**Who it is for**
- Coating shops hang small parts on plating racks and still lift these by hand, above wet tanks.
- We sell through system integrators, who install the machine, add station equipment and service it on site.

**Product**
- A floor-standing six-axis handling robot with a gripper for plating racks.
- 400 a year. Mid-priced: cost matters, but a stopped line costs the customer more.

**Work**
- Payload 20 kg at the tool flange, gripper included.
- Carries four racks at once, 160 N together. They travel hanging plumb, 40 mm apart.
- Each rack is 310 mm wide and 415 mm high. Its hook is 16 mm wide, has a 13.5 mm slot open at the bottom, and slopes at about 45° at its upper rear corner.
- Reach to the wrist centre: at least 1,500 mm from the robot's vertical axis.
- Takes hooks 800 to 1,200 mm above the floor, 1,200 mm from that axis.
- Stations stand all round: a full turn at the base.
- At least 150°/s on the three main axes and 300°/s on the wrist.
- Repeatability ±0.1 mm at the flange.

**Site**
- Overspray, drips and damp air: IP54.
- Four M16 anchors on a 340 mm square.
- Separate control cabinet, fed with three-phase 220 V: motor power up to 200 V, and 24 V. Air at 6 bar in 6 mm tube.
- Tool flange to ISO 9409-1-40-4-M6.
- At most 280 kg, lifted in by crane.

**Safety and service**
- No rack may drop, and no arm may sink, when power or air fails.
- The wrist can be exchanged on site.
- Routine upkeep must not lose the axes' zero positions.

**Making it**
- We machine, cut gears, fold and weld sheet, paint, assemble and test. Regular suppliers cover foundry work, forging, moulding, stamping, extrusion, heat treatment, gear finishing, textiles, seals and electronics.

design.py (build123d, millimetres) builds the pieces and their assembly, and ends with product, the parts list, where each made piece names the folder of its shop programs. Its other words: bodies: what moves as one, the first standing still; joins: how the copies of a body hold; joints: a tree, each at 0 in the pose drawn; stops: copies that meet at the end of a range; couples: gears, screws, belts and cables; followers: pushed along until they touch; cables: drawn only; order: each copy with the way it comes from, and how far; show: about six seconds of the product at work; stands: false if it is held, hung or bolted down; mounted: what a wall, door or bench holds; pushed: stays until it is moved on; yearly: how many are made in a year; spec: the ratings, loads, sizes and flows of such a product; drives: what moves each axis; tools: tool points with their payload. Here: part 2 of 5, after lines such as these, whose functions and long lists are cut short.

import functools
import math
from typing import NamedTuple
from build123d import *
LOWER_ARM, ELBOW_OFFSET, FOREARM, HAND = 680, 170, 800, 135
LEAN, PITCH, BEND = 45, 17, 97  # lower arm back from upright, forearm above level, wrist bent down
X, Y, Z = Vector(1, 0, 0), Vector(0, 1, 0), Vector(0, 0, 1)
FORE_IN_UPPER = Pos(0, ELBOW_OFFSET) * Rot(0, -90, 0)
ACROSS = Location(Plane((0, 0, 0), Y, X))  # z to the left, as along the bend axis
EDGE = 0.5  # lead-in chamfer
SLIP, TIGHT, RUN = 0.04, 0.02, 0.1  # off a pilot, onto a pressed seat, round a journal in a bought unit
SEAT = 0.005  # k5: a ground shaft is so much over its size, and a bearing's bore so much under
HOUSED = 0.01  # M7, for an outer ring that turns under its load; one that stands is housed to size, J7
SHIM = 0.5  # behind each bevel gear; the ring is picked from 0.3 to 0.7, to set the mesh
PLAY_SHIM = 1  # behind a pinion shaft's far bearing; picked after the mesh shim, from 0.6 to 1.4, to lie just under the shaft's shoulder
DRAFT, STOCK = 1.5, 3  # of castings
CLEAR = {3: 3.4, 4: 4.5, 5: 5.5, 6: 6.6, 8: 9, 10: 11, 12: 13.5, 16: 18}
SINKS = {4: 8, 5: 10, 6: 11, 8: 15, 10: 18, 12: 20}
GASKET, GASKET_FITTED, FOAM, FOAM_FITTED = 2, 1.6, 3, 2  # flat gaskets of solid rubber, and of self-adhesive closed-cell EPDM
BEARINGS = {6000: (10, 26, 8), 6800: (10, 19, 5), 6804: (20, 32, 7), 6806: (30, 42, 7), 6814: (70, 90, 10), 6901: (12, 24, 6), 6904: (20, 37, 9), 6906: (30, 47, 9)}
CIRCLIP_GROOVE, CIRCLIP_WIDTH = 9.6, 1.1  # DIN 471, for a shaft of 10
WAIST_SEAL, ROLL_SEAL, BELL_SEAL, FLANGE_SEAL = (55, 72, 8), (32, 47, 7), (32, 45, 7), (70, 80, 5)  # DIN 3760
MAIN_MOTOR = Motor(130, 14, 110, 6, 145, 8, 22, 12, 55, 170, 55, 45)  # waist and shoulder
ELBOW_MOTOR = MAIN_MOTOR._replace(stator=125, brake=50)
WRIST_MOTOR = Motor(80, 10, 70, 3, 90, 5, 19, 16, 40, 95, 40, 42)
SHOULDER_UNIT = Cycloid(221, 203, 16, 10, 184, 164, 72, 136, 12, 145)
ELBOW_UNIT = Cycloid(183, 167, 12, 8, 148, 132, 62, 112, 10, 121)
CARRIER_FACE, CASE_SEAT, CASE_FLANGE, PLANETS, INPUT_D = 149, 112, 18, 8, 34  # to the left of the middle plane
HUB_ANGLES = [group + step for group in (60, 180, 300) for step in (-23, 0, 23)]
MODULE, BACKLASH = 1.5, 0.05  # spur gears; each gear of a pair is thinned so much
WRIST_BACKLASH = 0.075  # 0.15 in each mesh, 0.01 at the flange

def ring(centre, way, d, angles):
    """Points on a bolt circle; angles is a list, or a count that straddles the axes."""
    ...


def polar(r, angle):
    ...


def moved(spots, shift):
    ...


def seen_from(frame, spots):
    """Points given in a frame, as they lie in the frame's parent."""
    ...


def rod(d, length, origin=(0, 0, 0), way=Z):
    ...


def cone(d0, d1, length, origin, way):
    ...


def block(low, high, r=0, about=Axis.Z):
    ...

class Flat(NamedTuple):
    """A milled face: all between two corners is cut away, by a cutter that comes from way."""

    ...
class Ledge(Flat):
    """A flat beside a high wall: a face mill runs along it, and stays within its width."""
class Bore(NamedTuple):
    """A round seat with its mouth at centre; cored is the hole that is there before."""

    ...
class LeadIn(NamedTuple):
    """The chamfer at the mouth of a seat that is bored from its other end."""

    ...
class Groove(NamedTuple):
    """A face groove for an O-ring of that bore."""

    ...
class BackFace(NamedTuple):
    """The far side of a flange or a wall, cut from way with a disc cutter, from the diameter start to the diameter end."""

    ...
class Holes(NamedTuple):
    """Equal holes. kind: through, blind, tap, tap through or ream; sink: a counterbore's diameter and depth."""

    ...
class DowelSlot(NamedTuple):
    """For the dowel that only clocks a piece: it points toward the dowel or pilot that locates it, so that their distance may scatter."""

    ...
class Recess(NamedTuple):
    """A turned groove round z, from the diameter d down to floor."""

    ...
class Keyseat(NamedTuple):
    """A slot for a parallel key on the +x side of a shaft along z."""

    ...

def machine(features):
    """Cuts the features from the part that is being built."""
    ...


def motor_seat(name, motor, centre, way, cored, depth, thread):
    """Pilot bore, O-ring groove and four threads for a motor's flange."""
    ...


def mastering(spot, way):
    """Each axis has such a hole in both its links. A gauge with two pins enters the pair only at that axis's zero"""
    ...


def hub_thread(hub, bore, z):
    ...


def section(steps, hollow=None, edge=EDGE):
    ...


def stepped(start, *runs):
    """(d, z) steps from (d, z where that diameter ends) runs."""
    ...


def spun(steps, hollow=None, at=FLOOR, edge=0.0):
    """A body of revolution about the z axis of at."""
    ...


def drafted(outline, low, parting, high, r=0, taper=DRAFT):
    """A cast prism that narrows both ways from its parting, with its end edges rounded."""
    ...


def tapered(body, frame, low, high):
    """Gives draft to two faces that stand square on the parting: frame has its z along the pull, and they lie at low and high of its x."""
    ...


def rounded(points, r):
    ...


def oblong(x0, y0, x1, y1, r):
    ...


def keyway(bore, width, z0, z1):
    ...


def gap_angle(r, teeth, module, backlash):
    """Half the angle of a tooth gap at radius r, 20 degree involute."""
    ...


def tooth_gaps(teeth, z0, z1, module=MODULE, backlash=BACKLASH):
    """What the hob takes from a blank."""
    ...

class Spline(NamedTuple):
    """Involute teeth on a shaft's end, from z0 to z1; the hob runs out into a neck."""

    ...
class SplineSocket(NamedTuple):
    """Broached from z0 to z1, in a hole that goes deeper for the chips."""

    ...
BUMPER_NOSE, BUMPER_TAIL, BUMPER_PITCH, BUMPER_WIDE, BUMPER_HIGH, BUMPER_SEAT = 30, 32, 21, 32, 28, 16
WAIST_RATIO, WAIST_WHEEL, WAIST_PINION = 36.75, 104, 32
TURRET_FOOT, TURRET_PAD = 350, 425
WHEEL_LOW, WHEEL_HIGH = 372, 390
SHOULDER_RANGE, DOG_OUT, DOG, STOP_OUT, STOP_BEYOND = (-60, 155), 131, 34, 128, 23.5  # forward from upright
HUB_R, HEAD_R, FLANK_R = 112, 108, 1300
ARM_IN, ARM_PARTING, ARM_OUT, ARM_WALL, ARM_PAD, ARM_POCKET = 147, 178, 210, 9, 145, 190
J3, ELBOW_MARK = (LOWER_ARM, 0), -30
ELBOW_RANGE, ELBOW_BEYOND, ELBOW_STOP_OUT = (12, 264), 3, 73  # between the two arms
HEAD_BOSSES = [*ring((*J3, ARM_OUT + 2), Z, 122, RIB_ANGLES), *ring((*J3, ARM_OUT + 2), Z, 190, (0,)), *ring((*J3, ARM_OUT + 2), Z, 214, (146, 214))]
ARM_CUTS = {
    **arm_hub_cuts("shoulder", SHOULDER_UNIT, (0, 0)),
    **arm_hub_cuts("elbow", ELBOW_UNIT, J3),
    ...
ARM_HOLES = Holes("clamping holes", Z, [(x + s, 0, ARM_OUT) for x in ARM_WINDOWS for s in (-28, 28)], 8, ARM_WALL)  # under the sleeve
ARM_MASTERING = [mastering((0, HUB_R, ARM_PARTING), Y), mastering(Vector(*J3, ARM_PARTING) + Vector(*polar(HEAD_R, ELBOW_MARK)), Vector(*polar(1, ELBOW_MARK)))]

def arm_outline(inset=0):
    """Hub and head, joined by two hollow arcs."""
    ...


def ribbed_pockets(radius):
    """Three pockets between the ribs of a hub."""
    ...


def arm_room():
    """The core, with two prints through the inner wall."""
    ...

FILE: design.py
@functools.cache
def arm_casting():
    with BuildPart() as arm:
        add(drafted(arm_outline(), ARM_IN, ARM_PARTING, ARM_OUT, 5))
        for unit, centre, radius in ((SHOULDER_UNIT, (0, 0), HUB_R), (ELBOW_UNIT, J3, HEAD_R)):
            add(cone(unit.carrier + 24, unit.carrier + 22, ARM_IN - ARM_PAD + STOCK, (*centre, ARM_IN), -Z))
            add(cone(76, 56, 34, (*centre, ARM_PAD - STOCK), Z), mode=Mode.SUBTRACT)
            for pocket in ribbed_pockets(radius):
                extrude(pocket.moved(Pos(*centre, ARM_OUT)), ARM_POCKET - ARM_OUT, dir=Z, taper=6, mode=Mode.SUBTRACT)
            add([cone(SINKS[unit.hub_screw] + 5, SINKS[unit.hub_screw] + 4, 4, spot, Z) for spot in ring((*centre, ARM_POCKET - 1), Z, unit.hub_circle, HUB_ANGLES)])
        add([cone(22, 18, 23, spot - Z * 23, Z) for spot in HEAD_BOSSES])
        add(cone(DOG + 3, DOG, ARM_IN - CASE_SEAT - 8, (DOG_OUT, 0, ARM_IN), -Z))
        add(arm_room(), mode=Mode.SUBTRACT)
    return arm.part


def make_lower_arm():
    with BuildPart() as arm:
        add(arm_casting())
        machine([*ARM_CUTS.values(), ARM_HOLES, *ARM_MASTERING])
    return arm.part


# ---------------------------------------------------------------- wrist drive gears, drawn in the frame FORE
class Spur(NamedTuple):
    """A spur gear: its teeth from z0 to z1, its hub from h0 to h1, a pinion's set screw at screw_at, and the bearing that a wheel houses in its back."""

    teeth: int
    bore: float
    key: int
    z0: float
    z1: float
    hub: float
    h0: float
    h1: float
    screw_at: float = 0
    houses: int = 0
    backlash: float = WRIST_BACKLASH

    @property
    def threads(self):
        return [hub_thread(self.hub, self.bore, self.screw_at)] * bool(self.screw_at)

    @property
    def shape(self):
        runs = [(self.hub, self.z0)] * (self.h0 < self.z0) + [(MODULE * (self.teeth + 2), self.z1)] + [(self.hub, self.h1)] * (self.h1 > self.z1)
        seat = [(BEARINGS[self.houses][1] - HOUSED, self.h0 + BEARINGS[self.houses][2])] if self.houses else []
        return stepped(self.h0, *runs), stepped(self.h0, *seat, (self.bore, self.h1))

    @property
    def bore_start(self):
        return self.shape[1][-2][1]


PLATE_BACK, CASE_BACK, ROOM_FLOOR, CASE_FRONT = 74, 88, 141, 168
PINION_START = PLATE_BACK + WRIST_MOTOR.shoulder
# The wheels are keyed, and pressed on cold over 0.02 of interference; bores and seats are ground.
# Each long shaft runs in a ball bearing in the back of the next larger wheel, so that the roll bearing and the motor plate carry all three tooth forces.
ROLL_WHEEL, ROLL_PINION = Spur(58, 30 + SEAT - TIGHT, 3, 124, 136, 38, 124, 146, houses=6904), Spur(38, WRIST_MOTOR.shaft, 6, 123, 137, 32, PINION_START, 137, 102)
BEND_WHEEL, BEND_PINION = Spur(45, 20 + SEAT - TIGHT, 3, 106, 120, 27, 106, 124, houses=6000), Spur(37, WRIST_MOTOR.shaft, 6, 107, 121, 32, PINION_START, 121, 99)
TWIST_WHEEL, TWIST_PINION = Spur(40, 10 + SEAT - TIGHT, 3, 92, 104, 15, CASE_BACK, 106), Spur(40, WRIST_MOTOR.shaft, 6, 91, 105, 32, PINION_START, 115, 110)
WAIST_GEAR = Spur(WAIST_PINION, MAIN_MOTOR.shaft, 6, TURRET_PAD - WHEEL_HIGH - 2, MAIN_MOTOR.reach, 36, MAIN_MOTOR.shoulder, MAIN_MOTOR.reach, 23, backlash=BACKLASH)
WRIST_STAGES = {"roll": (ROLL_WHEEL, ROLL_PINION, 25), "bend": (BEND_WHEEL, BEND_PINION, 135), "twist": (TWIST_WHEEL, TWIST_PINION, 225)}
MOTOR_SPOTS = {axis: polar(MODULE * (wheel.teeth + pinion.teeth) / 2, angle) for axis, (wheel, pinion, angle) in WRIST_STAGES.items()}


def make_spur(gear):
    with BuildPart() as wheel:
        revolve(section(*gear.shape), Axis.Z)
        add(tooth_gaps(gear.teeth, gear.z0, gear.z1, backlash=gear.backlash), mode=Mode.SUBTRACT)
        add(keyway(gear.bore, gear.key, gear.bore_start, gear.h1), mode=Mode.SUBTRACT)
        machine(gear.threads)
    return wheel.part


def make_roll_pinion():
    return make_spur(ROLL_PINION)


def make_bend_pinion():
    return make_spur(BEND_PINION)


def make_twist_pinion():
    return make_spur(TWIST_PINION)


def make_roll_wheel():
    return make_spur(ROLL_WHEEL)


def make_bend_wheel():
    return make_spur(BEND_WHEEL)


def make_twist_wheel():
    return make_spur(TWIST_WHEEL)


def make_waist_pinion():
    return make_spur(WAIST_GEAR)


# ---------------------------------------------------------------- elbow housing, drawn in the frame UPPER
CASE_HALF, CASE_RIGHT, CASE_LEFT, ELBOW_PARTING = 84, -86, 114, 80
CASE_LOW, CASE_HIGH, CASE_TOP = ELBOW_OFFSET - CASE_HALF, ELBOW_OFFSET + CASE_HALF, 264
CHEEK_RIGHT, CHEEK_LEFT, ELBOW_RING, ELBOW_MOTOR_FACE, ELBOW_FLOOR = 54, 106, 96, 46, 67
CHEEK = [(-167.5, 100), (-167, -62), (-126, -52), (-40, -86), (0, 0), (38, 87), (-10, 116), (-86, 147), (-100, 147), (-100, 100)]
GUSSET_POCKET = [(-72, 128), (-72, 84), (-26, 108)]
LUGS = ((-31, 124, 46), (1, 124, 24))  # angle, out, wide
FOREARM_PILOT, FOREARM_CIRCLE, FOREARM_SCREWS = 84, 136, 16
ROLL_BEARING_AT = ROLL_WHEEL.h1
PLATE_SPOTS = [(11, 73), (11, -72), (-73, 0), (34, -44), (64, 77)]
PLATE_DOWELS = [(11, 60), (24, -64)]
ENTRY_AT, ENTRY_HALF, ENTRY_SPOTS = (-129, 160), Vector(28, 40), [(x, y) for x in (-21, 21) for y in (-32, 32)]
ENTRY_FLOOR = Vector(*ENTRY_AT, CASE_LEFT - GASKET_FITTED)
SHELF_SPOTS = [(x, CASE_TOP, z) for x in (-152, -104) for z in (-45, 45)]
ELBOW_BOX_AT = Vector(-115, 16, ELBOW_MOTOR_FACE)
ELBOW_BOX_SPOTS = moved([(0, 52), (-32, -52), (32, -52)], ELBOW_BOX_AT)
WAY_MOUTH, ELBOW_CLAMP, ELBOW_CLAMP_SPOTS = Vector(-128.5, 16, ELBOW_MOTOR_FACE), (46, 76, 14), [(0, -32), (0, 32)]
FRONT_CENTRE = (-CASE_FRONT, ELBOW_OFFSET, 0)
CHEEK_BOSSES, CASE_PLUGS = [(-120, 31), (-132, 5), (-124, -27)], [(-116, ELBOW_OFFSET + y) for y in (-46, 46)]
STOP_TOP, CASE_BOSS = ARM_IN - 6, 2
# The robot is lifted by an eyebolt DIN 580 M16, rated 700 kg, which comes out afterwards. With the lower arm 5 degrees back, 25 between the arms and the wrist straight,
# the bolt stands upright 730 over the centre of mass, and the base hangs level within 3 degrees
EYE_ANGLE, EYE_OUT, EYE_LEFT, EYE_BOSS = 30, 114, 76, 40
EYE_WAY = Vector(*polar(1, EYE_ANGLE))
EYE_SEAT = EYE_WAY * EYE_OUT + Z * EYE_LEFT


def stop_face(opening, side):
    """The plane in which a bumper's end lies, at that angle between the arms."""
    way = Vector(*polar(1, 180 + opening + 90 * side))
    return Plane(way * (ELBOW_STOP_OUT + BUMPER_NOSE), z_dir=way)


def stop_outline():
    """The block that the elbow bumpers meet, each flat on a face of its own."""
    with BuildSketch() as outline:
        Polygon((-164, 70), (-90, 70), (-90, 118), (-164, 118), align=None)
        split(bisect_by=stop_face(ELBOW_RANGE[0] - ELBOW_BEYOND, -1))
        split(bisect_by=stop_face(ELBOW_RANGE[1] + ELBOW_BEYOND, 1))
        fillet(outline.vertices(), 3)
    return outline.face()


def behind(spots):
    return seen_from(FORE_IN_UPPER, [(*p, CASE_BACK) for p in spots])


ELBOW_CUTS = {
    "seat": Bore("elbow case seat", Z, (0, 0, CASE_SEAT + STOCK), 2 * ELBOW_RING + 4, STOCK, 138, False),
    "pilot": Bore("elbow case pilot", Z, (0, 0, CASE_SEAT), ELBOW_UNIT.pilot, 27, 138),
    "groove": Groove("elbow O-ring groove", Z, (0, 0, CASE_SEAT), ELBOW_UNIT.pilot + 2.5),
    "case": Holes("elbow case screws", Z, ring((0, 0, CASE_SEAT), Z, ELBOW_UNIT.circle, ELBOW_UNIT.screws), 8, 20, "tap"),
    "entry seat": Flat("entry's seat", Z, ENTRY_FLOOR - ENTRY_HALF - (1, 1), ENTRY_FLOOR + ENTRY_HALF + (1, 1, GASKET_FITTED), 5),
    "entry": Holes("entry screws", Z, moved(ENTRY_SPOTS, ENTRY_FLOOR), 4, 9, "tap"),
    "lugs": Holes("lug holes", Z, [(*polar(out - 6, angle), CHEEK_LEFT) for angle, out, _ in LUGS], 10, 20, "tap"),
    "back": Bore("elbow motor pad", -Z, (0, 0, ELBOW_MOTOR_FACE - STOCK), 176, STOCK, 96, False),
    **motor_seat("elbow motor", ELBOW_MOTOR, (0, 0, ELBOW_MOTOR_FACE), -Z, 100, 22, (18, "tap")),
    "elbow motor pilot": Bore("elbow motor pilot", Z, (0, 0, ELBOW_FLOOR), ELBOW_MOTOR.pilot, ELBOW_FLOOR - ELBOW_MOTOR_FACE + 4, 100),  # in one holding with the case's
    "elbow motor lead-in": LeadIn("elbow motor pilot", -Z, (0, 0, ELBOW_MOTOR_FACE), ELBOW_MOTOR.pilot),
    "box pad": Ledge("box pad", -Z, (-170, -54, ELBOW_MOTOR_FACE - STOCK), (-20, CASE_LOW - 3, ELBOW_MOTOR_FACE)),
    "grease": Holes("gear case grease", -Z, [(*p, CASE_RIGHT - CASE_BOSS) for p in CASE_PLUGS], 8, 16, "tap through"),
    "bosses": Holes("cable clip threads", Z, [(*p, CHEEK_LEFT + 3) for p in CHEEK_BOSSES[::2]], 6, 6, "tap"),
    "spare": Holes("mounting threads", -Z, [(-152, ELBOW_OFFSET + y, CASE_RIGHT) for y in (-22, 30)], 8, 10, "tap"),
    "front": Flat("forearm face", -X, (-CASE_FRONT - 6, CASE_LOW - 22, CASE_RIGHT - 30), (-CASE_FRONT, CASE_TOP + 30, CASE_LEFT + 40)),
    "forearm pilot": Bore("forearm pilot", -X, FRONT_CENTRE, FOREARM_PILOT, 6, 34),
    "bearing": Bore("bearing and seal seat", -X, (6 - CASE_FRONT, ELBOW_OFFSET, 0), BEARINGS[6906][1], CASE_FRONT - 6 - ROLL_BEARING_AT, 34),
    "shaft way": Bore("shaft way", -X, (-ROLL_BEARING_AT, ELBOW_OFFSET, 0), 43, ROLL_BEARING_AT - ROOM_FLOOR + 1, 34, False),
    "forearm": Holes("forearm screws", -X, ring(FRONT_CENTRE, -X, FOREARM_CIRCLE, FOREARM_SCREWS), 8, 17, "tap"),
    "rear": Flat("motor plate face", X, (-CASE_BACK, CASE_LOW - 12, CASE_RIGHT - 22), (6 - CASE_BACK, CASE_TOP + 24, 30), 10),
    "rear middle": Flat("motor plate face, middle", X, (-CASE_BACK, 100, 0), (6 - CASE_BACK, 180, CHEEK_RIGHT - 8), 10),
    "rear corner": Flat("motor plate face, corner", X, (-CASE_BACK, 120, 20), (6 - CASE_BACK, 180, CHEEK_RIGHT - 2), 10),
    "rear left": Flat("motor plate face, left", X, (-CASE_BACK, 150, 20), (6 - CASE_BACK, CASE_TOP + 24, CASE_LEFT + 22), 10),
    "plate": Holes("plate screws", X, behind(PLATE_SPOTS), 6, 15, "tap"),
    "dowels": Holes("plate dowels", X, behind(PLATE_DOWELS), 6, 10, "ream"),
    "top": Flat("shelf pads", Y, (-200, CASE_TOP, CASE_RIGHT - 30), (-60, CASE_TOP + 6, CASE_LEFT + 30)),
    "shelf": Holes("shelf screws", Y, SHELF_SPOTS, 5, 12.5, "tap"),
}
EYE_CUTS = {"seat": Bore("eyebolt's seat", EYE_WAY, EYE_SEAT + EYE_WAY * STOCK, 76, STOCK, fit=False), "thread": Holes("eyebolt's thread", EYE_WAY, [EYE_SEAT], 16, 29, "tap")}
ELBOW_HOLES = {
    "box": Holes("box pillars", -Z, ELBOW_BOX_SPOTS, 5, 10, "tap"),
    "clamp": Holes("cable clamp screws", -Z, moved(ELBOW_CLAMP_SPOTS, WAY_MOUTH), 4, 8, "tap"),
    "grease": Holes("elbow grease inlet", -Y, [(0, -ELBOW_RING, ELBOW_PARTING)], 6, 28, "tap through"),
    "mastering": mastering((*polar(ELBOW_RING, ELBOW_MARK + 90), ELBOW_PARTING), Vector(*polar(1, ELBOW_MARK + 90))),  # zero: the two arms square
}


@functools.cache
def gear_room():
    """The core of the gear case, printed to the rear and through the front wall"""
    with BuildSketch(Plane.XY.offset(CASE_BACK - 30)) as lobes:
        Circle(48)
        for axis, (_, pinion, _) in WRIST_STAGES.items():
            with Locations(MOTOR_SPOTS[axis]):
                Circle(MODULE * (pinion.teeth + 2) / 2 + 2.5)
        fillet(lobes.vertices(), 6)
    with BuildPart() as room:
        extrude(lobes.sketch, ROOM_FLOOR - CASE_BACK + 30)
        add(rod(34, 60, (0, 0, ROOM_FLOOR - 1)))
    return room.part.moved(FORE_IN_UPPER)


@functools.cache
def harness_way():
    """The core that leads the harness from the entry down to the connector box"""
    with BuildPart() as way:
        add(block((-145, 126, 66), (-112, 160, CASE_LEFT + 20), 8))
        add(block((-145.5, 16, 62), (-111.5, 161, 95), 9, Axis.Y))
        add(block(WAY_MOUTH - (17.5, 24, 23), WAY_MOUTH + (17.5, 24, 48), 8))
    return way.part


def reducer_room():
    """The core on the elbow axis"""
    return spun([(98, ELBOW_MOTOR_FACE - 25), (102, ELBOW_FLOOR - 2), (106, ELBOW_FLOOR), (128, ELBOW_FLOOR), (138, 73), (142, CASE_SEAT + STOCK), (140, CASE_SEAT + 20)])


@functools.cache
def elbow_casting():
    with BuildSketch() as cheek:
        add(rounded(CHEEK, 5))
        Circle(ELBOW_RING)
        for angle, out, wide in LUGS:
            with PolarLocations(out - 20, 1, angle):
                RectangleRounded(64, wide, 8)
    with BuildPart() as housing:
        add(drafted(oblong(-CASE_FRONT - 5, CASE_LOW, 5 - CASE_BACK, CASE_HIGH, 6), CASE_RIGHT, ELBOW_PARTING, CASE_LEFT, 3, 1))
        add(drafted(cheek.face(), CHEEK_RIGHT, ELBOW_PARTING, CHEEK_LEFT))
        add([cone(2 * ELBOW_RING - 3, 2 * ELBOW_RING - 4, 9, (0, 0, CHEEK_LEFT), Z), cone(168, 164, 11, (0, 0, CHEEK_RIGHT), -Z)])
        add(drafted(oblong(-166, -50.5, -60, 92, 2), ELBOW_MOTOR_FACE - STOCK, CHEEK_RIGHT, CHEEK_RIGHT))  # the connector box's pad
        add(drafted(oblong(ELBOW_RING - 20, -EYE_BOSS / 2, EYE_OUT + STOCK, EYE_BOSS / 2, 3), CHEEK_RIGHT, ELBOW_PARTING, CHEEK_LEFT).moved(Rot(0, 0, EYE_ANGLE)))
        for x in (-152, -104):
            add(drafted(oblong(x - 11, CASE_HIGH - 12, x + 11, CASE_TOP + 5, 4), -62, ELBOW_PARTING, 96, taper=1))
        add(drafted(stop_outline(), CHEEK_LEFT - 1, CHEEK_LEFT - 1, STOP_TOP, 2))
        add([cone(22, 18, 4, (*p, CHEEK_LEFT - 1), Z) for p in CHEEK_BOSSES] + [cone(26, 22, CASE_BOSS + 1, (*p, CASE_RIGHT + 1), -Z) for p in CASE_PLUGS])
        add(drafted(oblong(-160, 202, -98, 220, 4), CASE_LEFT, CASE_LEFT, CASE_LEFT + 12, 2, 4))
        extrude(rounded(GUSSET_POCKET, 7).moved(Pos(0, 0, CHEEK_LEFT)), -18, dir=Z, taper=5, mode=Mode.SUBTRACT)
        add([reducer_room(), gear_room(), harness_way()], mode=Mode.SUBTRACT)
    return housing.part


def make_elbow_housing():
    with BuildPart() as housing:
        add(elbow_casting())
        machine([*ELBOW_CUTS.values(), *EYE_CUTS.values(), *ELBOW_HOLES.values()])
    return housing.part


PLATE_THICK = CASE_BACK - PLATE_BACK
PLATE_OUTLINE = [(-86, -84), (18, -84), (CHEEK_RIGHT - 4, -42), (CHEEK_RIGHT - 4, -16), (112, -16), (112, 84), (-86, 84)]
PLATE_CUTS = {
    **{key: cut for axis, spot in MOTOR_SPOTS.items() for key, cut in motor_seat(f"{axis} motor", WRIST_MOTOR, (*spot, PLATE_BACK), -Z, 0, PLATE_THICK, (9.2, "tap")).items()},
    "screws": Holes("plate screws", -Z, [(*p, PLATE_BACK) for p in PLATE_SPOTS], CLEAR[6], PLATE_THICK, sink=(SINKS[6], 6.5)),
    "dowel": Holes("dowel hole", -Z, [(*PLATE_DOWELS[0], PLATE_BACK)], 6, PLATE_THICK, "ream"),
    "slot": DowelSlot("dowel slot", -Z, (*PLATE_DOWELS[1], PLATE_BACK), (*PLATE_DOWELS[0], PLATE_BACK), 6, PLATE_THICK),
    "bearing": Bore("bearing seat", Z, (0, 0, CASE_BACK), BEARINGS[6800][1], BEARINGS[6800][2]),
    "relief": Bore("relief", Z, (0, 0, CASE_BACK - BEARINGS[6800][2]), 16.5, 1.5, fit=False),
}
PLATE_HOLES = Holes("cable clip threads", -X, [(PLATE_OUTLINE[0][0], y, PLATE_BACK + PLATE_THICK / 2) for y in (-26, 26)], 5, 6, "tap")


def make_motor_plate():
    with BuildPart() as plate:
        extrude(rounded(PLATE_OUTLINE, 9).moved(Pos(0, 0, PLATE_BACK)), PLATE_THICK)
        machine([*PLATE_CUTS.values(), PLATE_HOLES])
    return plate.part


# ---------------------------------------------------------------- forearm and roll axis, drawn in the frame FORE
FOREARM_FLANGE, FLANGE_THICK, FOREARM_END, FOREARM_ROOT, FOREARM_TIP, FOREARM_WALL = 156, 16, 532, 108, 96, 7
NAME_PANEL, PANEL_OUT = (248, 416, 34), 53.5
BELL_CIRCLE, BELL_PILOT, BELL_END, BELL_D, BELL_FLOOR = 76, 60, 608, 152, 12
VALVE_BOSSES, CLIP_BOSS, VALVE_BOSS_UP = (335, 415, 465), 510, 56
ROLL_UNIT_D, ROLL_CIRCLE, ROLL_PILOT, ROLL_FLANGE, ROLL_OUT, ROLL_FACE, ROLL_HUB_CIRCLE, ROLL_SPIGOT, ROLL_RATIO = 146, 136, 112, 16, 126, 660, 100, 60, 50
ROLL_INPUT, ROLL_SPIGOT_HIGH = 592, 3
FOREARM_CUTS = {
    "screws": Holes("flange screws", -Z, ring((0, 0, CASE_FRONT), -Z, FOREARM_CIRCLE, FOREARM_SCREWS), CLEAR[8], FLANGE_THICK),
    "bell": Holes("roll housing screws", Z, ring((0, 0, FOREARM_END), Z, BELL_CIRCLE, 8), 6, 15, "tap"),
    "bosses": Holes("valve screws", Y, [(0, VALVE_BOSS_UP, z) for z in (*VALVE_BOSSES, CLIP_BOSS)], 4, 7.2, "tap"),
}
FOREARM_SHAPE = (
    [(FOREARM_PILOT - SLIP, CASE_FRONT - 5), (FOREARM_PILOT - SLIP, CASE_FRONT), (FOREARM_FLANGE, CASE_FRONT), (FOREARM_FLANGE, CASE_FRONT + FLANGE_THICK), (FOREARM_ROOT + 10, CASE_FRONT + FLANGE_THICK),
     (FOREARM_ROOT + 10, CASE_FRONT + FLANGE_THICK + 3), (FOREARM_ROOT + 3, CASE_FRONT + FLANGE_THICK + 6), (FOREARM_ROOT, CASE_FRONT + FLANGE_THICK + 12), (FOREARM_TIP, FOREARM_END)],
    [(72, CASE_FRONT - 5), (72, CASE_FRONT + 8), (FOREARM_ROOT - 2 * FOREARM_WALL, CASE_FRONT + 36), (FOREARM_TIP - 2 * FOREARM_WALL, FOREARM_END - 38), (54, FOREARM_END - 22), (54, FOREARM_END - 6), (BELL_PILOT, FOREARM_END - 6), (BELL_PILOT, FOREARM_END)],
)


@functools.cache
def forearm_pads():
    """A framed name panel on each side, and the bosses on top."""
    z0, z1, high = NAME_PANEL
    with BuildPart() as pads:
        for s in (-1, 1):
            side = Location(Plane((0, 0, 0), Z, X * s))
            add(drafted(oblong(z0, -high / 2, z1, high / 2, 3), 46, 46, PANEL_OUT, taper=4).moved(side))
            add(drafted(oblong(z0 + 4, 4 - high / 2, z1 - 4, high / 2 - 4, 1.5), PANEL_OUT - 1, PANEL_OUT + 1, PANEL_OUT + 1, taper=10).moved(side), mode=Mode.SUBTRACT)
        add([rod(16, 10, (0, VALVE_BOSS_UP, z), -Y) for z in (*VALVE_BOSSES, CLIP_BOSS)])
    return pads.part


def make_forearm():
    with BuildPart() as forearm:
        revolve(section(*FOREARM_SHAPE), Axis.Z)
        add(forearm_pads())
        machine(FOREARM_CUTS.values())
    return forearm.part


BELL_SHAPE = (
    [(BELL_PILOT - SLIP, FOREARM_END - 5), (BELL_PILOT - SLIP, FOREARM_END), (103, FOREARM_END), (105, 548), (114, 558), (146, 582), (BELL_D, 590), (BELL_D, BELL_END)],
    [*stepped(FOREARM_END - 5, (42, FOREARM_END + BELL_FLOOR - BELL_SEAL[2]), (BELL_SEAL[1], FOREARM_END + BELL_FLOOR)), (90, FOREARM_END + BELL_FLOOR), (90, 556), (ROLL_PILOT - 4, 576), (ROLL_PILOT - 4, BELL_END - 12), (ROLL_PILOT, BELL_END - 12), (ROLL_PILOT, BELL_END)],
)
BELL_INLET, BELL_OUTLET, BELL_VENT = (62, 555), (71, 571), (61, 553)  # the bosses on the left, underneath, and above on the left: out, along
VENT_ANGLE = 35
BELL_CUTS = {
    "screws": Holes("forearm screws", Z, ring((0, 0, FOREARM_END + BELL_FLOOR), Z, BELL_CIRCLE, 8), CLEAR[6], BELL_FLOOR),
    "unit": Holes("roll unit screws", Z, ring((0, 0, BELL_END), Z, ROLL_CIRCLE, 16), 5, 11, "tap"),
    "grease": Holes("grease inlet", X, [(BELL_INLET[0] + 1, 0, BELL_INLET[1])], 6, 19, "tap through", (14, 5)),
}
BELL_HOLES = {
    "outlet": Holes("grease outlet", -Y, [(0, -BELL_OUTLET[0] - 1, BELL_OUTLET[1])], 8, 22, "tap through"),
    "vent": Holes("vent", Vector(*polar(1, VENT_ANGLE)), [(*polar(BELL_VENT[0] + 1, VENT_ANGLE), BELL_VENT[1])], 6, 18, "tap through"),
    "mastering": mastering((0, BELL_D / 2, BELL_END - 8), Y),
}


def bell_bosses():
    """They widen toward the front, where the mould is parted, until they run into the cone."""
    bosses = []
    for (out, z), turn in ((BELL_INLET, 0), (BELL_OUTLET, -90), (BELL_VENT, VENT_ANGLE)):
        pad = Solid.extrude(rounded([(-10.5, z - 11), (10.5, z - 11), (12.5, z + 18), (-12.5, z + 18)], 10).moved(ACROSS), X * BELL_D)
        bosses.append((pad & spun([(2 * out - 1, z - 12), (2 * out + 1.5, z + 19)], [(2 * out - 27, z - 12), (2 * out - 12, z + 19)])).moved(Rot(0, 0, turn)))
    return bosses


def make_roll_housing():
    with BuildPart() as bell:
        revolve(section(*BELL_SHAPE), Axis.Z)
        add(bell_bosses())
        machine([*BELL_CUTS.values(), *BELL_HOLES.values()])
    return bell.part


ROLL_CASE_HOLES = Holes("case", Z, ring((0, 0, BELL_END + ROLL_FLANGE), Z, ROLL_CIRCLE, 16), CLEAR[5], ROLL_FLANGE)
WRIST_ANGLES = range(0, 360, 36)  # a straight driver passes the wrist's nose to each
ROLL_THREADS = Holes("output", Z, ring((0, 0, ROLL_FACE), Z, ROLL_HUB_CIRCLE, WRIST_ANGLES), 5, 10, "tap")


def make_roll_case():
    """The fixed side of the hollow strain wave unit, with the inner ring of its crossed roller bearing."""
    with BuildPart() as case:
        revolve(section(stepped(BELL_END - 10, (ROLL_PILOT - SLIP, BELL_END), (ROLL_UNIT_D, BELL_END + ROLL_FLANGE), (106, 636), (112, 642), (106, 645)),
                        stepped(BELL_END - 10, (45 + RUN, 612), (76, 634), (45 + RUN, 645)), 0.3), Axis.Z)
        machine([ROLL_CASE_HOLES])
    return case.part


def make_roll_output():
    with BuildPart() as output:
        revolve(section([(ROLL_OUT, 631), (ROLL_OUT, ROLL_FACE - 6), (ROLL_OUT - 6, ROLL_FACE), (ROLL_SPIGOT - SLIP, ROLL_FACE), (ROLL_SPIGOT - SLIP, ROLL_FACE + ROLL_SPIGOT_HIGH)],
                        stepped(631, (106 + RUN, 635.9), (112 + RUN, 642.1), (106 + RUN, 645.5), (26, ROLL_FACE + ROLL_SPIGOT_HIGH)), 0.3), Axis.Z)
        machine([ROLL_THREADS])
    return output.part


def make_roll_input():
    """The hollow wave generator, in bearings of its own; the roll shaft slides into it on its key."""
    with BuildPart() as generator:
        revolve(section(stepped(ROLL_INPUT, (45, 612.1), (75, 633.9), (45, 644.5)), stepped(ROLL_INPUT, (30, ROLL_INPUT + 32), (25, 644.5)), 0.3), Axis.Z)
        add(keyway(30, 3, ROLL_INPUT, ROLL_INPUT + 30), mode=Mode.SUBTRACT)
    return generator.part


# ---------------------------------------------------------------- bevel gears
BEVEL_MODULE, ADDENDUM, DEDENDUM = 2, 1.6, 2.3
BEVEL_BACKLASH = 0.05  # 0.1 in each mesh, which its shims set
SLANT, SLANT_OUT = 35, 78  # the inclined shaft: its angle to the twist axis, and where it meets the bend axis
SLANT_AHEAD, SLANT_LONG = SLANT_OUT / math.tan(math.radians(SLANT)), SLANT_OUT / math.sin(math.radians(SLANT))


class Bevel(NamedTuple):
    """A straight bevel gear below its apex, which is the origin; a tooth stands on +x."""

    teeth: int
    angle: float
    face: float

    @property
    def distance(self):
        return BEVEL_MODULE * self.teeth / 2 / math.sin(math.radians(self.angle))

    def point(self, across, above):
        """At the heel, so far from the middle of the tooth or gap on +x, and so far above the pitch cone."""
        c, s = polar(1, self.angle)
        return Vector(self.distance * s + above * c, across, above * s - self.distance * c)

    @property
    def front(self):
        return round(self.point(0, -DEDENDUM).Z * (1 - self.face / self.distance), 1)

    @property
    def back(self):
        return round(self.point(0, -DEDENDUM).Z - 1.2, 1)

    @property
    def rim(self):
        """The blank's (d, z) steps from its back to its front."""
        tip = self.point(0, ADDENDUM)
        return [(2 * tip.X, self.back), (2 * tip.X, tip.Z), (2 * tip.X * self.front / tip.Z, self.front)]

    def flank(self, above):
        """Half the gap's width and its height, at so much above the pitch cone."""
        virtual = self.teeth / math.cos(math.radians(self.angle))
        pitch = BEVEL_MODULE * virtual / 2
        high, across = polar(pitch + above, math.degrees(gap_angle(pitch + above, virtual, BEVEL_MODULE, BEVEL_BACKLASH)))
        return across, high - pitch

    def gap_arcs(self, place):
        """Flank, root and flank of a gap; place turns across and above into a point."""
        heights = (-ADDENDUM, 0.2, ADDENDUM + 0.8)
        left, right = ([place(s * self.flank(h)[0], self.flank(h)[1]) for h in heights] for s in (-1, 1))
        return [Edge.make_three_point_arc(*arc) for arc in (left[::-1], (left[0], place(0, -DEDENDUM), right[0]), right)]

    def gap(self):
        ends = [self.gap_arcs(lambda across, above: self.point(across, above) * k) for k in (0.5, 1.4)]
        return Solid.make_loft([Wire([*arcs, Edge.make_line(arcs[2] @ 1, arcs[0] @ 0)]) for arcs in ends], ruled=True)


BEND_BEVEL, CROSS_BEVEL = Bevel(22, 45, 7), Bevel(13, 45, 5)
SLANT_BEVEL, TWIST_BEVEL = Bevel(14, (90 - SLANT) / 2, 6), Bevel(16, SLANT / 2, 6)
NECK_BEARING = -36  # the front face of the bend gear shaft's front bearing, in the frame WRIST
SLEEVE_IN, SLEEVE_OUT, SUPPORT_AT = 25, 46.5, 38
SLANT_HUB = SLEEVE_OUT - SLANT_OUT
CARRIER_END = 68  # along the inclined shaft, from the bend axis

SMALL_SEAT, FAR_SEAT = 8, BEARINGS[6800][2] + PLAY_SHIM  # the slant bevel gears' bore; the depth of the bearing seats behind them


def bevel_shape(gear, bore, hub, *seat):
    """hub: its diameter and where it ends; seat: a bearing's, in the front face."""
    inside = [(bore, gear.front - seat[2]), (seat[1] - HOUSED, gear.front)] if seat else [(bore, gear.front)]
    return stepped(hub[1], (hub[0], gear.back)) + gear.rim, stepped(hub[1], *inside)


# Each is keyed, and pressed on cold over 0.02 of interference, up to its shim.
BEND_BEVEL_SHAPE = bevel_shape(BEND_BEVEL, 20 + SEAT - TIGHT, (27, NECK_BEARING + SHIM), *BEARINGS[6901])
HEAD_BEARING = BEND_BEVEL.front - BEARINGS[6901][2]  # the twist gear shaft's, in the bend bevel gear
SLANT_BEVEL_SHAPE = bevel_shape(SLANT_BEVEL, SMALL_SEAT, (14, SLANT_HUB + SHIM))
TWIST_HUB = TWIST_BEVEL.back - 3
TWIST_BEVEL_SHAPE = bevel_shape(TWIST_BEVEL, 10, (16, TWIST_HUB))


def cut_teeth(gear):
    add([gear.gap().rotate(Axis.Z, 360 * (k + 0.5) / gear.teeth) for k in range(gear.teeth)], mode=Mode.SUBTRACT)


def make_bevel(gear, shape, key):
    with BuildPart() as wheel:
        revolve(section(*shape, 0.3), Axis.Z)
        cut_teeth(gear)
        add(keyway(shape[1][0][0], key, shape[1][0][1], shape[1][1][1]), mode=Mode.SUBTRACT)
    return wheel.part


def pinion_shaft(gear, far_apex, shoulder):
    """A bevel pinion on a shank for two bearings; the far end takes a slant bevel whose apex lies at far_apex."""
    tip, seat = far_apex - SLANT_BEVEL.front, far_apex - SLANT_HUB
    shape = stepped(tip, (SMALL_SEAT + TIGHT, seat), (10 + SEAT, shoulder + SHIM), (12.5, gear.back)) + gear.rim
    return shape, Keyseat(SMALL_SEAT, 2, 6, (tip + seat - SHIM) / 2)


CROSS_SHAFT_SHAPE, CROSS_KEY = pinion_shaft(CROSS_BEVEL, -SLANT_OUT, -SLEEVE_IN)
SLANT_SHAFT_SHAPE, SLANT_KEY = pinion_shaft(TWIST_BEVEL, -SLANT_LONG, CARRIER_END - SLANT_LONG)


def make_pinion_shaft(gear, shape, *cuts):
    with BuildPart() as shaft:
        revolve(section(shape, edge=0.3), Axis.Z)
        cut_teeth(gear)
        machine(cuts)
    return shaft.part


def make_bend_bevel_gear():
    return make_bevel(BEND_BEVEL, BEND_BEVEL_SHAPE, 3)


def make_slant_bevel_gear():
    return make_bevel(SLANT_BEVEL, SLANT_BEVEL_SHAPE, 2)


def make_twist_bevel_gear():
    return make_bevel(TWIST_BEVEL, TWIST_BEVEL_SHAPE, 3)


def make_cross_shaft():
    return make_pinion_shaft(CROSS_BEVEL, CROSS_SHAFT_SHAPE, CROSS_KEY)


def make_inclined_shaft():
    return make_pinion_shaft(TWIST_BEVEL, SLANT_SHAFT_SHAPE, SLANT_KEY)


# ---------------------------------------------------------------- the wrist's two gear shafts, drawn in the frame WRIST
# Both are located in the wrist housing, and slip onto the long shafts: the wrist unbolts as a unit, and the forearm's length and warmth don't reach the meshes.
SPLINE_BACK, SPLINE_LONG, SPLINE_FLOAT, CHIP_ROOM, RUN_OUT = -136, 9, 2, 4, 7
BEND_SPLINE_TEETH, TWIST_SPLINE_TEETH = 42, 17
REAR_BEARING, INNER_BEARING = SPLINE_BACK + 2, -115  # the back faces of the bend gear shaft's 6806 and of the twist gear shaft's 6800
CLIP_SHIM = 1  # picked last, from 0.4 to 1.6 in tenths: it takes up the two mesh shims and the lengths between, and leaves 0.1 at the circlip
CIRCLIP_FACE = INNER_BEARING - CLIP_SHIM
NECK_SHOULDER = NECK_BEARING - BEARINGS[6804][2] - SHIM  # the shim on it is picked to suit the housing, and leaves the bend gear shaft 0.1 of end play
BEND_SOCKET = SplineSocket(BEND_SPLINE_TEETH, SPLINE_BACK, SPLINE_BACK + SPLINE_LONG + SPLINE_FLOAT)
BEND_GEAR_SHAFT_SHAPE = (stepped(SPLINE_BACK, (33, REAR_BEARING), (30 + SEAT, REAR_BEARING + 10), (26, NECK_SHOULDER), (20 + SEAT, HEAD_BEARING - SHIM)),
                         stepped(SPLINE_BACK, (BEND_SOCKET.hole, BEND_SOCKET.z1 + CHIP_ROOM), (BEARINGS[6800][1] - HOUSED, INNER_BEARING + BEARINGS[6800][2]), (16.5, INNER_BEARING + 7), (13, HEAD_BEARING - SHIM)))
BEND_GEAR_KEY = Keyseat(20, 3, 8, (NECK_BEARING + HEAD_BEARING) / 2)
TWIST_SPLINE = Spline(TWIST_SPLINE_TEETH, SPLINE_BACK, SPLINE_BACK + SPLINE_LONG)
TWIST_GEAR_SHAFT_SHAPE = [*stepped(SPLINE_BACK, (TWIST_SPLINE.outside, TWIST_SPLINE.z1 + RUN_OUT)), *stepped(TWIST_SPLINE.z1 + RUN_OUT + 1, (10 + SEAT, INNER_BEARING + 7), (11.5, HEAD_BEARING - 2)),
                          *stepped(HEAD_BEARING - 1, (12 + SEAT, BEND_BEVEL.front + SHIM), (15, CROSS_BEVEL.back)), *CROSS_BEVEL.rim]  # a cone leads onto each seat
TWIST_GEAR_RECESSES = [Recess("neck", TWIST_SPLINE.z1, TWIST_SPLINE.z1 + RUN_OUT, 10, TWIST_SPLINE.neck), Recess("circlip groove", CIRCLIP_FACE - CIRCLIP_WIDTH, CIRCLIP_FACE, 10, CIRCLIP_GROOVE)]


def make_shaft(shape, cuts):
    with BuildPart() as shaft:
        revolve(section(*shape, 0.3), Axis.Z)
        machine(cuts)
    return shaft.part


def make_bend_gear_shaft():
    return make_shaft(BEND_GEAR_SHAFT_SHAPE, [BEND_SOCKET, BEND_GEAR_KEY])


def make_twist_gear_shaft():
    return make_pinion_shaft(CROSS_BEVEL, TWIST_GEAR_SHAFT_SHAPE, *TWIST_GEAR_RECESSES, TWIST_SPLINE)


# ---------------------------------------------------------------- the three concentric shafts, drawn in the frame FORE
# The bend shaft is honed tube and the twist shaft is ground all along, both straightened to 0.1, with 1 of air between them and a steady ring halfway along.
# So tied, the two would whirl at 8700 rpm on pinned ends; they run up to 4900 and 4300.
SHAFT_END, TWIST_SHAFT_START, TWIST_SHAFT_D, BEND_SHAFT_BORE = FOREARM + SPLINE_BACK + SPLINE_LONG, CASE_BACK - BEARINGS[6800][2], 12, 14
STEADY_AT, STEADY_LONG = 385, 10
STEADY_GROOVE = Recess("steady ring's groove", STEADY_AT, STEADY_AT + STEADY_LONG + 2 * RUN, TWIST_SHAFT_D, 11)
BEND_SPLINE = Spline(BEND_SPLINE_TEETH, SHAFT_END - SPLINE_LONG, SHAFT_END)
BEND_NECK = Recess("neck", BEND_SPLINE.z0 - RUN_OUT, BEND_SPLINE.z0, BEND_SPLINE.outside, BEND_SPLINE.neck)
TWIST_SOCKET = SplineSocket(TWIST_SPLINE_TEETH, SHAFT_END - SPLINE_LONG - SPLINE_FLOAT, SHAFT_END)
TWIST_SOCKET_HOLE = Holes("socket", Z, [(0, 0, SHAFT_END)], TWIST_SOCKET.hole, SPLINE_LONG + SPLINE_FLOAT + CHIP_ROOM, "blind")
ROLL_SHAFT_START, BEND_SHAFT_START = ROLL_WHEEL.bore_start + 0.5, BEND_WHEEL.bore_start + 0.5
ROLL_SHAFT_SHAPE = stepped(ROLL_SHAFT_START, (30 + SEAT, ROLL_BEARING_AT + BEARINGS[6906][2]), (ROLL_SEAL[0], ROLL_INPUT - 0.5), (30 - TIGHT, ROLL_INPUT + 30)), stepped(ROLL_SHAFT_START, (24, ROLL_INPUT + 30))
BEND_SHAFT_SHAPE = stepped(BEND_SHAFT_START, (20 + SEAT, ROLL_WHEEL.bore_start), (BEND_SPLINE.outside, SHAFT_END)), stepped(BEND_SHAFT_START, (BEND_SHAFT_BORE, SHAFT_END))
TWIST_SHAFT_SHAPE = stepped(TWIST_SHAFT_START, (10 + SEAT, BEND_WHEEL.bore_start), (TWIST_SHAFT_D, SHAFT_END)), None
ROLL_KEYS = [Keyseat(30, 3, 10, ROLL_SHAFT_START + 6.5), Keyseat(30, 3, 10, ROLL_INPUT + 18)]
BEND_KEY, TWIST_KEY = Keyseat(20, 3, 8, BEND_SHAFT_START + 5), Keyseat(10, 3, 10, TWIST_WHEEL.z0 + 5)


def make_roll_shaft():
    return make_shaft(ROLL_SHAFT_SHAPE, ROLL_KEYS)


def make_bend_shaft():
    return make_shaft(BEND_SHAFT_SHAPE, [BEND_NECK, BEND_SPLINE, BEND_KEY])


def make_twist_shaft():
    return make_shaft(TWIST_SHAFT_SHAPE, [STEADY_GROOVE, TWIST_SOCKET_HOLE, TWIST_SOCKET, TWIST_KEY])


def make_steady_ring():
    """Sprung into the twist shaft's groove, it runs greased in the bend shaft's bore."""
    with BuildPart() as steady:
        revolve(section(stepped(0, (BEND_SHAFT_BORE - RUN, STEADY_LONG)), stepped(0, (STEADY_GROOVE.floor, STEADY_LONG)), 0.1), Axis.Z)
        add(block((0, -0.5, 0), (BEND_SHAFT_BORE, 0.5, STEADY_LONG)), mode=Mode.SUBTRACT)
    return steady.part


# ---------------------------------------------------------------- wrist housing, drawn in the frame WRIST
PLAN, ELEVATION = (Location(Plane((0, 0, 0), way, Y)) for way in (Z, X))  # z along the moulds' pull; x forward, or to the left
WRIST_BACK, WRIST_FLANGE, WRIST_FLANGE_THICK, WRIST_RIGHT, WRIST_LEFT = ROLL_FACE - FOREARM, 118, 12, -36, 35
WRIST_SEAT, WRIST_PILOT_DEEP = WRIST_BACK + WRIST_FLANGE_THICK, ROLL_SPIGOT_HIGH + 1  # only the bolted face bears
BEND_RANGE, NECK_D, NECK_GAP = 135, 58, 2  # to clear the swing body at full bend
WRIST_NECK = [(84, WRIST_SEAT), (82, WRIST_SEAT + 3), (66, -121), (NECK_D, -116), (NECK_D - 1, -48), (63, -34), (64, -4), (56, 6), (30, 14)]
NECK_FLAT = [(-29, 37), (-43, 21.5), (-64, 21.5), (-98, 34), (-98, 45), (-29, 45)]  # z, y: above and below, where the swing body dips in at full bend
WRIST_NOSE = [(92, WRIST_RIGHT - 4), (92, -24), (76, -20), (66, -6), (50, 22), (44, WRIST_LEFT + 4)]
BEND_SPIGOT, BEND_HUB_CIRCLE, BEND_HUB, BEND_UNIT_D, BEND_CIRCLE, BEND_SEAT, BEND_FACE, BEND_RATIO = 56, 72, 86, 110, 101, -56, -74, 80
BEND_SCREWS, BEND_HUB_SCREW = 12, 5  # at 9 kN a screw and friction 0.1 the hub holds 390 N m, against 330 in an emergency stop
NOSE_FACE, NOSE_BOSS, END_COVER = 34, 44, (35, 7)  # the front bearing and the twist gear shaft go in here
BEND_HUB_ANGLES = [360 * (k + 0.5) / BEND_SCREWS for k in range(BEND_SCREWS)]
SLEEVE_D = BEARINGS[6806][0]
SLEEVE_BORE = SLEEVE_D - 0.03
WRIST_CUTS = {
    "back": Flat("flange face", -Z, (-90, -90, WRIST_BACK - 6), (90, 90, WRIST_BACK)),
    "pilot": Bore("roll unit pilot", -Z, (0, 0, WRIST_BACK), ROLL_SPIGOT, WRIST_PILOT_DEEP, 26),
    "rear bearing": Bore("rear bearing seat", -Z, (0, 0, WRIST_BACK + WRIST_PILOT_DEEP), BEARINGS[6806][1], REAR_BEARING + BEARINGS[6806][2] - WRIST_BACK - WRIST_PILOT_DEEP, 26),
    "neck": Bore("shaft way", -Z, (0, 0, REAR_BEARING + BEARINGS[6806][2]), 34, 70, 26, False),
    "nose": Bore("nose face", Z, (0, 0, NOSE_FACE + 10), NOSE_BOSS + 2, 10, 28, False),
    "end cover": Bore("end cover seat", Z, (0, 0, NOSE_FACE), END_COVER[0], 31, 28),
    "bearing": Bore("front bearing seat", Z, (0, 0, -30), BEARINGS[6804][1], BEARINGS[6804][2] - 30 - NECK_BEARING, 26),
    "shoulder": Bore("bearing's shoulder", Z, (0, 0, NECK_BEARING - BEARINGS[6804][2]), 29, 15, 26, False),
    "seat": BackFace("seat of the flange screws", -Z, (0, 0, WRIST_SEAT), WRIST_FLANGE, 86),
    "flange": Holes("flange screws", -Z, ring((0, 0, WRIST_BACK), -Z, ROLL_HUB_CIRCLE, WRIST_ANGLES), CLEAR[5], WRIST_FLANGE_THICK),
    "right": Flat("bend unit face", -X, (WRIST_RIGHT - 6, -70, -66), (WRIST_RIGHT, 70, 70), 20),
    "bend pilot": Bore("bend unit pilot", -X, (WRIST_RIGHT, 0, 0), BEND_SPIGOT, 4, 52),
    "bend": Holes("bend unit screws", -X, ring((WRIST_RIGHT, 0, 0), -X, BEND_HUB_CIRCLE, BEND_HUB_ANGLES), BEND_HUB_SCREW, 11, "tap"),
    "left": Flat("sleeve face", X, (WRIST_LEFT, -45, -45), (WRIST_LEFT + 6, 45, 45), 20),
    "sleeve": Bore("sleeve seat", -X, (WRIST_LEFT - 16, 0, 0), SLEEVE_BORE, 20, 24),  # in one holding with the bend unit's pilot
    "sleeve lead-in": LeadIn("sleeve seat", X, (WRIST_LEFT, 0, 0), SLEEVE_BORE),
    "plugs": Holes("grease inlet and vent", X, [(29, y, -71) for y in (-7, 7)], 6, 16, "tap through"),
}
WRIST_HOLES = {
    "outlet": Holes("grease outlet", -Y, [(-8, -36, 0)], 6, 13, "tap through"),
    "roll mastering": mastering((0, WRIST_FLANGE / 2, WRIST_BACK + WRIST_FLANGE_THICK / 2), Y),
    "bend mastering": mastering((WRIST_RIGHT + 6, WRIST_NOSE[0][0] / 2, 0), Y),
}


@functools.cache
def wrist_room():
    """The core round the four bevel gears, printed on four sides"""
    with BuildPart() as room:
        add(spun([(26, WRIST_BACK - 25), (26, -31), (45, -30), (51, -26.5), (51, -2), (28, 9), (28, NOSE_FACE + 25)]))
        add(spun([(52, WRIST_RIGHT - 25), (52, -14), (36, 10), (34, 21), (24, 24), (24, WRIST_LEFT + 22)], at=ACROSS))
    return room.part


def wrist_neck(gap=0):
    """The neck, or the room that it needs, with so much gap round it."""
    with BuildPart() as neck:
        add(spun([(d + 2 * gap, z) for d, z in WRIST_NECK]))
        for s in (-1, 1):
            extrude(rounded([(s * (y + gap), z) for z, y in NECK_FLAT], 3).moved(ACROSS), NECK_D, both=True, mode=Mode.SUBTRACT)
    return neck.part


@functools.cache
def wrist_casting():
    with BuildPart() as housing:
        add(tapered(rod(WRIST_FLANGE, 30, (0, 0, WRIST_BACK - 10)), PLAN, WRIST_BACK - 3.5, WRIST_SEAT + 3.5))
        add(wrist_neck())
        add(tapered(spun(WRIST_NOSE, at=ACROSS), ELEVATION, WRIST_RIGHT - 3.5, WRIST_LEFT + 3.5))
        add(tapered(rod(NOSE_BOSS, NOSE_FACE + 10), PLAN, 0, NOSE_FACE + 3.5))
        add(wrist_room(), mode=Mode.SUBTRACT)
    return housing.part


def make_wrist_housing():
    with BuildPart() as housing:
        add(wrist_casting())
        machine([*WRIST_CUTS.values(), *WRIST_HOLES.values()])
    return housing.part


# The sleeve is pressed in with anaerobic retaining compound, until its collar meets the housing's face.
SLEEVE_SHAPE = (stepped(SLEEVE_IN, (SLEEVE_D + SEAT, WRIST_LEFT), (34, SUPPORT_AT), (SLEEVE_D + SEAT, SLEEVE_OUT)),
                stepped(SLEEVE_IN, (BEARINGS[6800][1], SLEEVE_IN + 5), (16.5, SLEEVE_OUT - FAR_SEAT), (BEARINGS[6800][1], SLEEVE_OUT)))


def make_turned(shape, cuts=None, edge=EDGE):
    with BuildPart() as piece:
        revolve(section(*shape, edge), Axis.Z)
        machine((cuts or {}).values())
    return piece.part


def make_end_cover():
    d, long = END_COVER
    with BuildPart() as cover:
        revolve(section(stepped(-long, (d, 0)), [(d - 3, -long), (d - 3, -1.5), (0, -1.5), (0, 0)], 0.3), Axis.Z)
    return cover.part


def make_cross_shaft_sleeve():
    return make_turned(SLEEVE_SHAPE, edge=0.3)


# ---------------------------------------------------------------- bend unit, drawn in the frame ACROSS
BEND_HUB_END = BEND_FACE + 2.5
BEND_HUB_HOLES = Holes("hub", -Z, ring((0, 0, BEND_HUB_END), -Z, BEND_HUB_CIRCLE, BEND_HUB_ANGLES), CLEAR[BEND_HUB_SCREW], WRIST_RIGHT - BEND_HUB_END, sink=(SINKS[BEND_HUB_SCREW], BEND_HUB_SCREW + 0.2))


def make_bend_hub():
    with BuildPart() as hub:
        revolve(section(stepped(BEND_HUB_END, (BEND_HUB, -68), (BEND_HUB + 6, -62), (BEND_HUB, WRIST_RIGHT), (BEND_SPIGOT - SLIP, WRIST_RIGHT + 3)),
                        stepped(BEND_HUB_END, (15 + RUN, -66), (58, -48), (25 + RUN, -38), (34, WRIST_RIGHT + 3)), 0.3), Axis.Z)
        machine([BEND_HUB_HOLES])
    return hub.part


def make_bend_output():
    with BuildPart() as output:
        revolve(section(stepped(BEND_FACE, (BEND_UNIT_D - SLIP, BEND_SEAT)), stepped(BEND_FACE, (15 + RUN, BEND_HUB_END - 0.3), (BEND_HUB + RUN, -68.1), (BEND_HUB + 6 + RUN, -61.9), (BEND_HUB + RUN, BEND_SEAT)), 0.3), Axis.Z)
        machine([Holes("ring", -Z, ring((0, 0, BEND_FACE), -Z, BEND_CIRCLE, BEND_SCREWS), CLEAR[4], BEND_SEAT - BEND_FACE),
                 Holes("way for the hub's screws", -Z, ring((0, 0, BEND_FACE), Z, BEND_HUB_CIRCLE, [a - BEND for a in BEND_HUB_ANGLES]), SINKS[BEND_HUB_SCREW], BEND_HUB_END - BEND_FACE)])
    return output.part


def make_bend_input():
    with BuildPart() as generator:
        revolve(section(stepped(-73, (15, -65.9), (57, -48.1), (25, NECK_BEARING), (20 + SEAT, HEAD_BEARING - SHIM)), edge=0.3), Axis.Z)
        machine([BEND_GEAR_KEY])
    return generator.part


BEND_COVER_SHAPE = ([(80, -88), (88, -84), (90, -80), (116, -80), (116, BEND_FACE)], [(6.8, -88), (6.8, -80), (74, -80), (BEND_HUB + 1, -76), (BEND_HUB + 1, BEND_FACE)])
BEND_COVER_CUTS = {
    "screws": Holes("screws", -Z, ring((0, 0, -80), -Z, BEND_CIRCLE, BEND_SCREWS), CLEAR[4], 6),
    "grease": Holes("grease plug", -Z, [(0, 0, -88)], 8, 8, "tap through"),
    "groove": Groove("O-ring groove", Z, (0, 0, BEND_FACE), 90),
}


def make_bend_cover():
    return make_turned(BEND_COVER_SHAPE, BEND_COVER_CUTS)


# ---------------------------------------------------------------- swing body, drawn in the frame SWING
SWING_RING, RING_OUT, RING_IN, FORK_LEFT, COVER_SEAT, SWING_FACE = 128, -72, -38, 36.5, 46, 102
COVER_HALF, COVER_END, COVER_OUT, COVER_KNEE, COVER_TOE, COVER_WALL = 49, 92, 83, 38, 57, 5
COVER_SPOTS = [(y * s, z) for y, z in ((25, -31), (41, 20), (33, 77)) for s in (-1, 1)]
EAR_SPOTS, EAR_DOWELS, EAR_THICK = [(s * 22, 47) for s in (-1, 1)], [(s * 22, 38) for s in (-1, 1)], 7
TWIST_PILOT, TWIST_CIRCLE, TWIST_UNIT_D, TWIST_BACK, TWIST_FLANGE, TWIST_FACE, TWIST_RATIO = 76, 98, 108, 89, 8, 120, 50
TWIST_OUT, TWIST_HUB_CIRCLE, TWIST_SPIGOT = 70, 58, 30
SWING_CUTS = {
    "face": Flat("twist unit face", Z, (-90, -90, SWING_FACE), (90, 90, SWING_FACE + 6)),
    "pilot": Bore("twist unit pilot", Z, (0, 0, SWING_FACE), TWIST_PILOT, SWING_FACE - TWIST_BACK + 1, 68),
    "groove": Groove("O-ring groove", Z, (0, 0, SWING_FACE), 82),
    "twist": Holes("twist unit screws", Z, ring((0, 0, SWING_FACE), Z, TWIST_CIRCLE, 8), 4, 9.5, "tap"),
    "right": Flat("ring face", -X, (RING_OUT - 6, -90, -90), (RING_OUT, 90, 90), 20),
    "ring": Bore("bend unit seat", -X, (RING_OUT, 0, 0), BEND_UNIT_D, BEND_SEAT - RING_OUT, 82),
    "ring way": Bore("hub way", -X, (BEND_SEAT, 0, 0), BEND_HUB + 2, RING_IN - BEND_SEAT + 1, 82, False),
    "bend": Holes("bend unit screws", -X, ring((BEND_SEAT, 0, 0), -X, BEND_CIRCLE, BEND_SCREWS), 4, 12.1, "tap"),
    "grease": Holes("twist grease", -X, [(-60, 0, 80)], 6, 36, "tap through", (12, 6)),
    "seat": Flat("cover seat", X, (COVER_SEAT, -85, -75), (COVER_SEAT + 16, 85, COVER_END + 1), 10),
    "support": Bore("support bearing seat", X, (COVER_SEAT, 0, 0), BEARINGS[6806][1], COVER_SEAT - SUPPORT_AT + 0.5, 32),  # this bearing floats
    "support way": Bore("sleeve way", X, (SUPPORT_AT - 0.5, 0, 0), 39, 3, 32, False),
    "cover": Holes("cover screws", X, [(COVER_SEAT, y, z) for y, z in COVER_SPOTS[:4]], 5, 10, "tap through"),
    "cover toe": Holes("cover screws at the toe", X, [(COVER_SEAT, y, z) for y, z in COVER_SPOTS[4:]], 5, 10, "tap"),
    "ears": Holes("carrier screws", X, [(COVER_SEAT, y, z) for y, z in EAR_SPOTS], 5, 11, "tap"),
    "dowel": Holes("carrier's dowel hole", X, [(COVER_SEAT, *EAR_DOWELS[0])], 4, 6, "ream"),
    "slot": DowelSlot("carrier's dowel slot", X, (COVER_SEAT, *EAR_DOWELS[1]), (COVER_SEAT, *EAR_DOWELS[0]), 4, 6),
}
SWING_MASTERING = [mastering((RING_IN - 10, SWING_RING / 2, 0), Y), mastering((-60, 0, SWING_FACE - 4), -X)]


def shield(half, end, r):
    """The outline of the left cheek and its cover: x across, y forward."""
    with BuildSketch() as outline:
        Circle(half)
        Polygon((-half, 0), (half, 0), (half, end), (-half, end), align=None)
        fillet(outline.vertices().group_by(Axis.Y)[-1], r)
    return outline.face()


@functools.cache
def swing_room():
    """The core round the inclined shaft and the twist gears"""
    with BuildPart() as gears:
        extrude(rounded([(22, 70), (22, 48), (28, 41), (60, 19), (60, 70)], 2).moved(PLAN), 15, both=True)
        extrude(rounded([(-15, 53.5), (15, 53.5), (21, 59.5), (21, 87), (-21, 87), (-21, 59.5)], 2).moved(Pos(-21, 0, 0) * ACROSS), 91, dir=X)
        add(spun([(46, 76), (68, 86), (68, SWING_FACE + 25)]))
    return gears.part


@functools.cache
def swing_casting():
    with BuildPart() as swing:
        add(tapered(spun([(SWING_RING - 4, RING_OUT - 4), (SWING_RING, RING_OUT + 2), (SWING_RING, RING_IN - 4), (SWING_RING - 8, RING_IN + 1)], at=ACROSS), ELEVATION, RING_OUT - 3.5, RING_IN))
        add(tapered(spun([(44, 49), (52, 52), (104, 74), (112, 80), (112, 92), (120, 94), (120, SWING_FACE + 4)]), PLAN, 49.5, SWING_FACE + 3.5))
        add(drafted(rounded([(40, -62), (84, -58), (96, -52), (96, -30), (58, -30), (52, RING_IN - 1), (40, RING_IN - 1)], 1.5), -44, 0, 44, taper=1).moved(PLAN))
        cheek = drafted(oblong(-60, FORK_LEFT, COVER_END - 1, COVER_SEAT + STOCK + 1, 2), -COVER_HALF - 1, 0, COVER_HALF + 1, taper=1).moved(PLAN)
        add(cheek & Solid.extrude(shield(COVER_HALF, COVER_END, 12).moved(ACROSS), X * COVER_OUT))
        add(drafted(rounded([(24, 42), (24, 37.5), (50, 19), (50, -23), (84, -23), (84, 42)], 2), -20, 0, 20).moved(PLAN))
        add(drafted(rounded([(41, 42), (41, 29), (50, 24), (51, 0), (84, 0), (84, 42)], 2), -27, 0, 27).moved(PLAN))
        add([wrist_neck(NECK_GAP).moved(Rot(s * BEND_RANGE, 0, 0)) for s in (-1, 1)], mode=Mode.SUBTRACT)
        add([swing_room(), rod(32, 30, (FORK_LEFT - 1, 0, 0), X), rod(82, RING_IN - RING_OUT + 6, (RING_OUT - 5, 0, 0), X)], mode=Mode.SUBTRACT)
    return swing.part


def make_swing_body():
    with BuildPart() as swing:
        add(swing_casting())
        machine([*SWING_CUTS.values(), *SWING_MASTERING])
    return swing.part


COVER_CLAMP, COVER_HIGH_CLAMP = 8, 26  # under the screw heads at the toe, and under the others
COVER_CUTS = {
    "seat": Flat("seat", -Z, (-80, -80, COVER_SEAT - STOCK), (80, 120, COVER_SEAT)),
    "screws": Holes("screws", Z, [(y, z, COVER_OUT) for y, z in COVER_SPOTS[:4]], CLEAR[5], COVER_OUT - COVER_SEAT, sink=(SINKS[5], COVER_OUT - COVER_SEAT - COVER_HIGH_CLAMP)),
    "toe screws": Holes("screws at the toe", Z, [(y, z, 68) for y, z in COVER_SPOTS[4:]], CLEAR[5], 68 - COVER_SEAT, sink=(SINKS[5], 68 - COVER_SEAT - COVER_CLAMP)),
}
COVER_OUTLET = Holes("twist grease outlet", -X, [(-COVER_HALF, 46, 58)], 6, 18, "tap through")


def cover_slope(drop):
    return Plane((0, COVER_KNEE, COVER_OUT - drop), X, (0, COVER_OUT - COVER_TOE, COVER_END - COVER_KNEE))
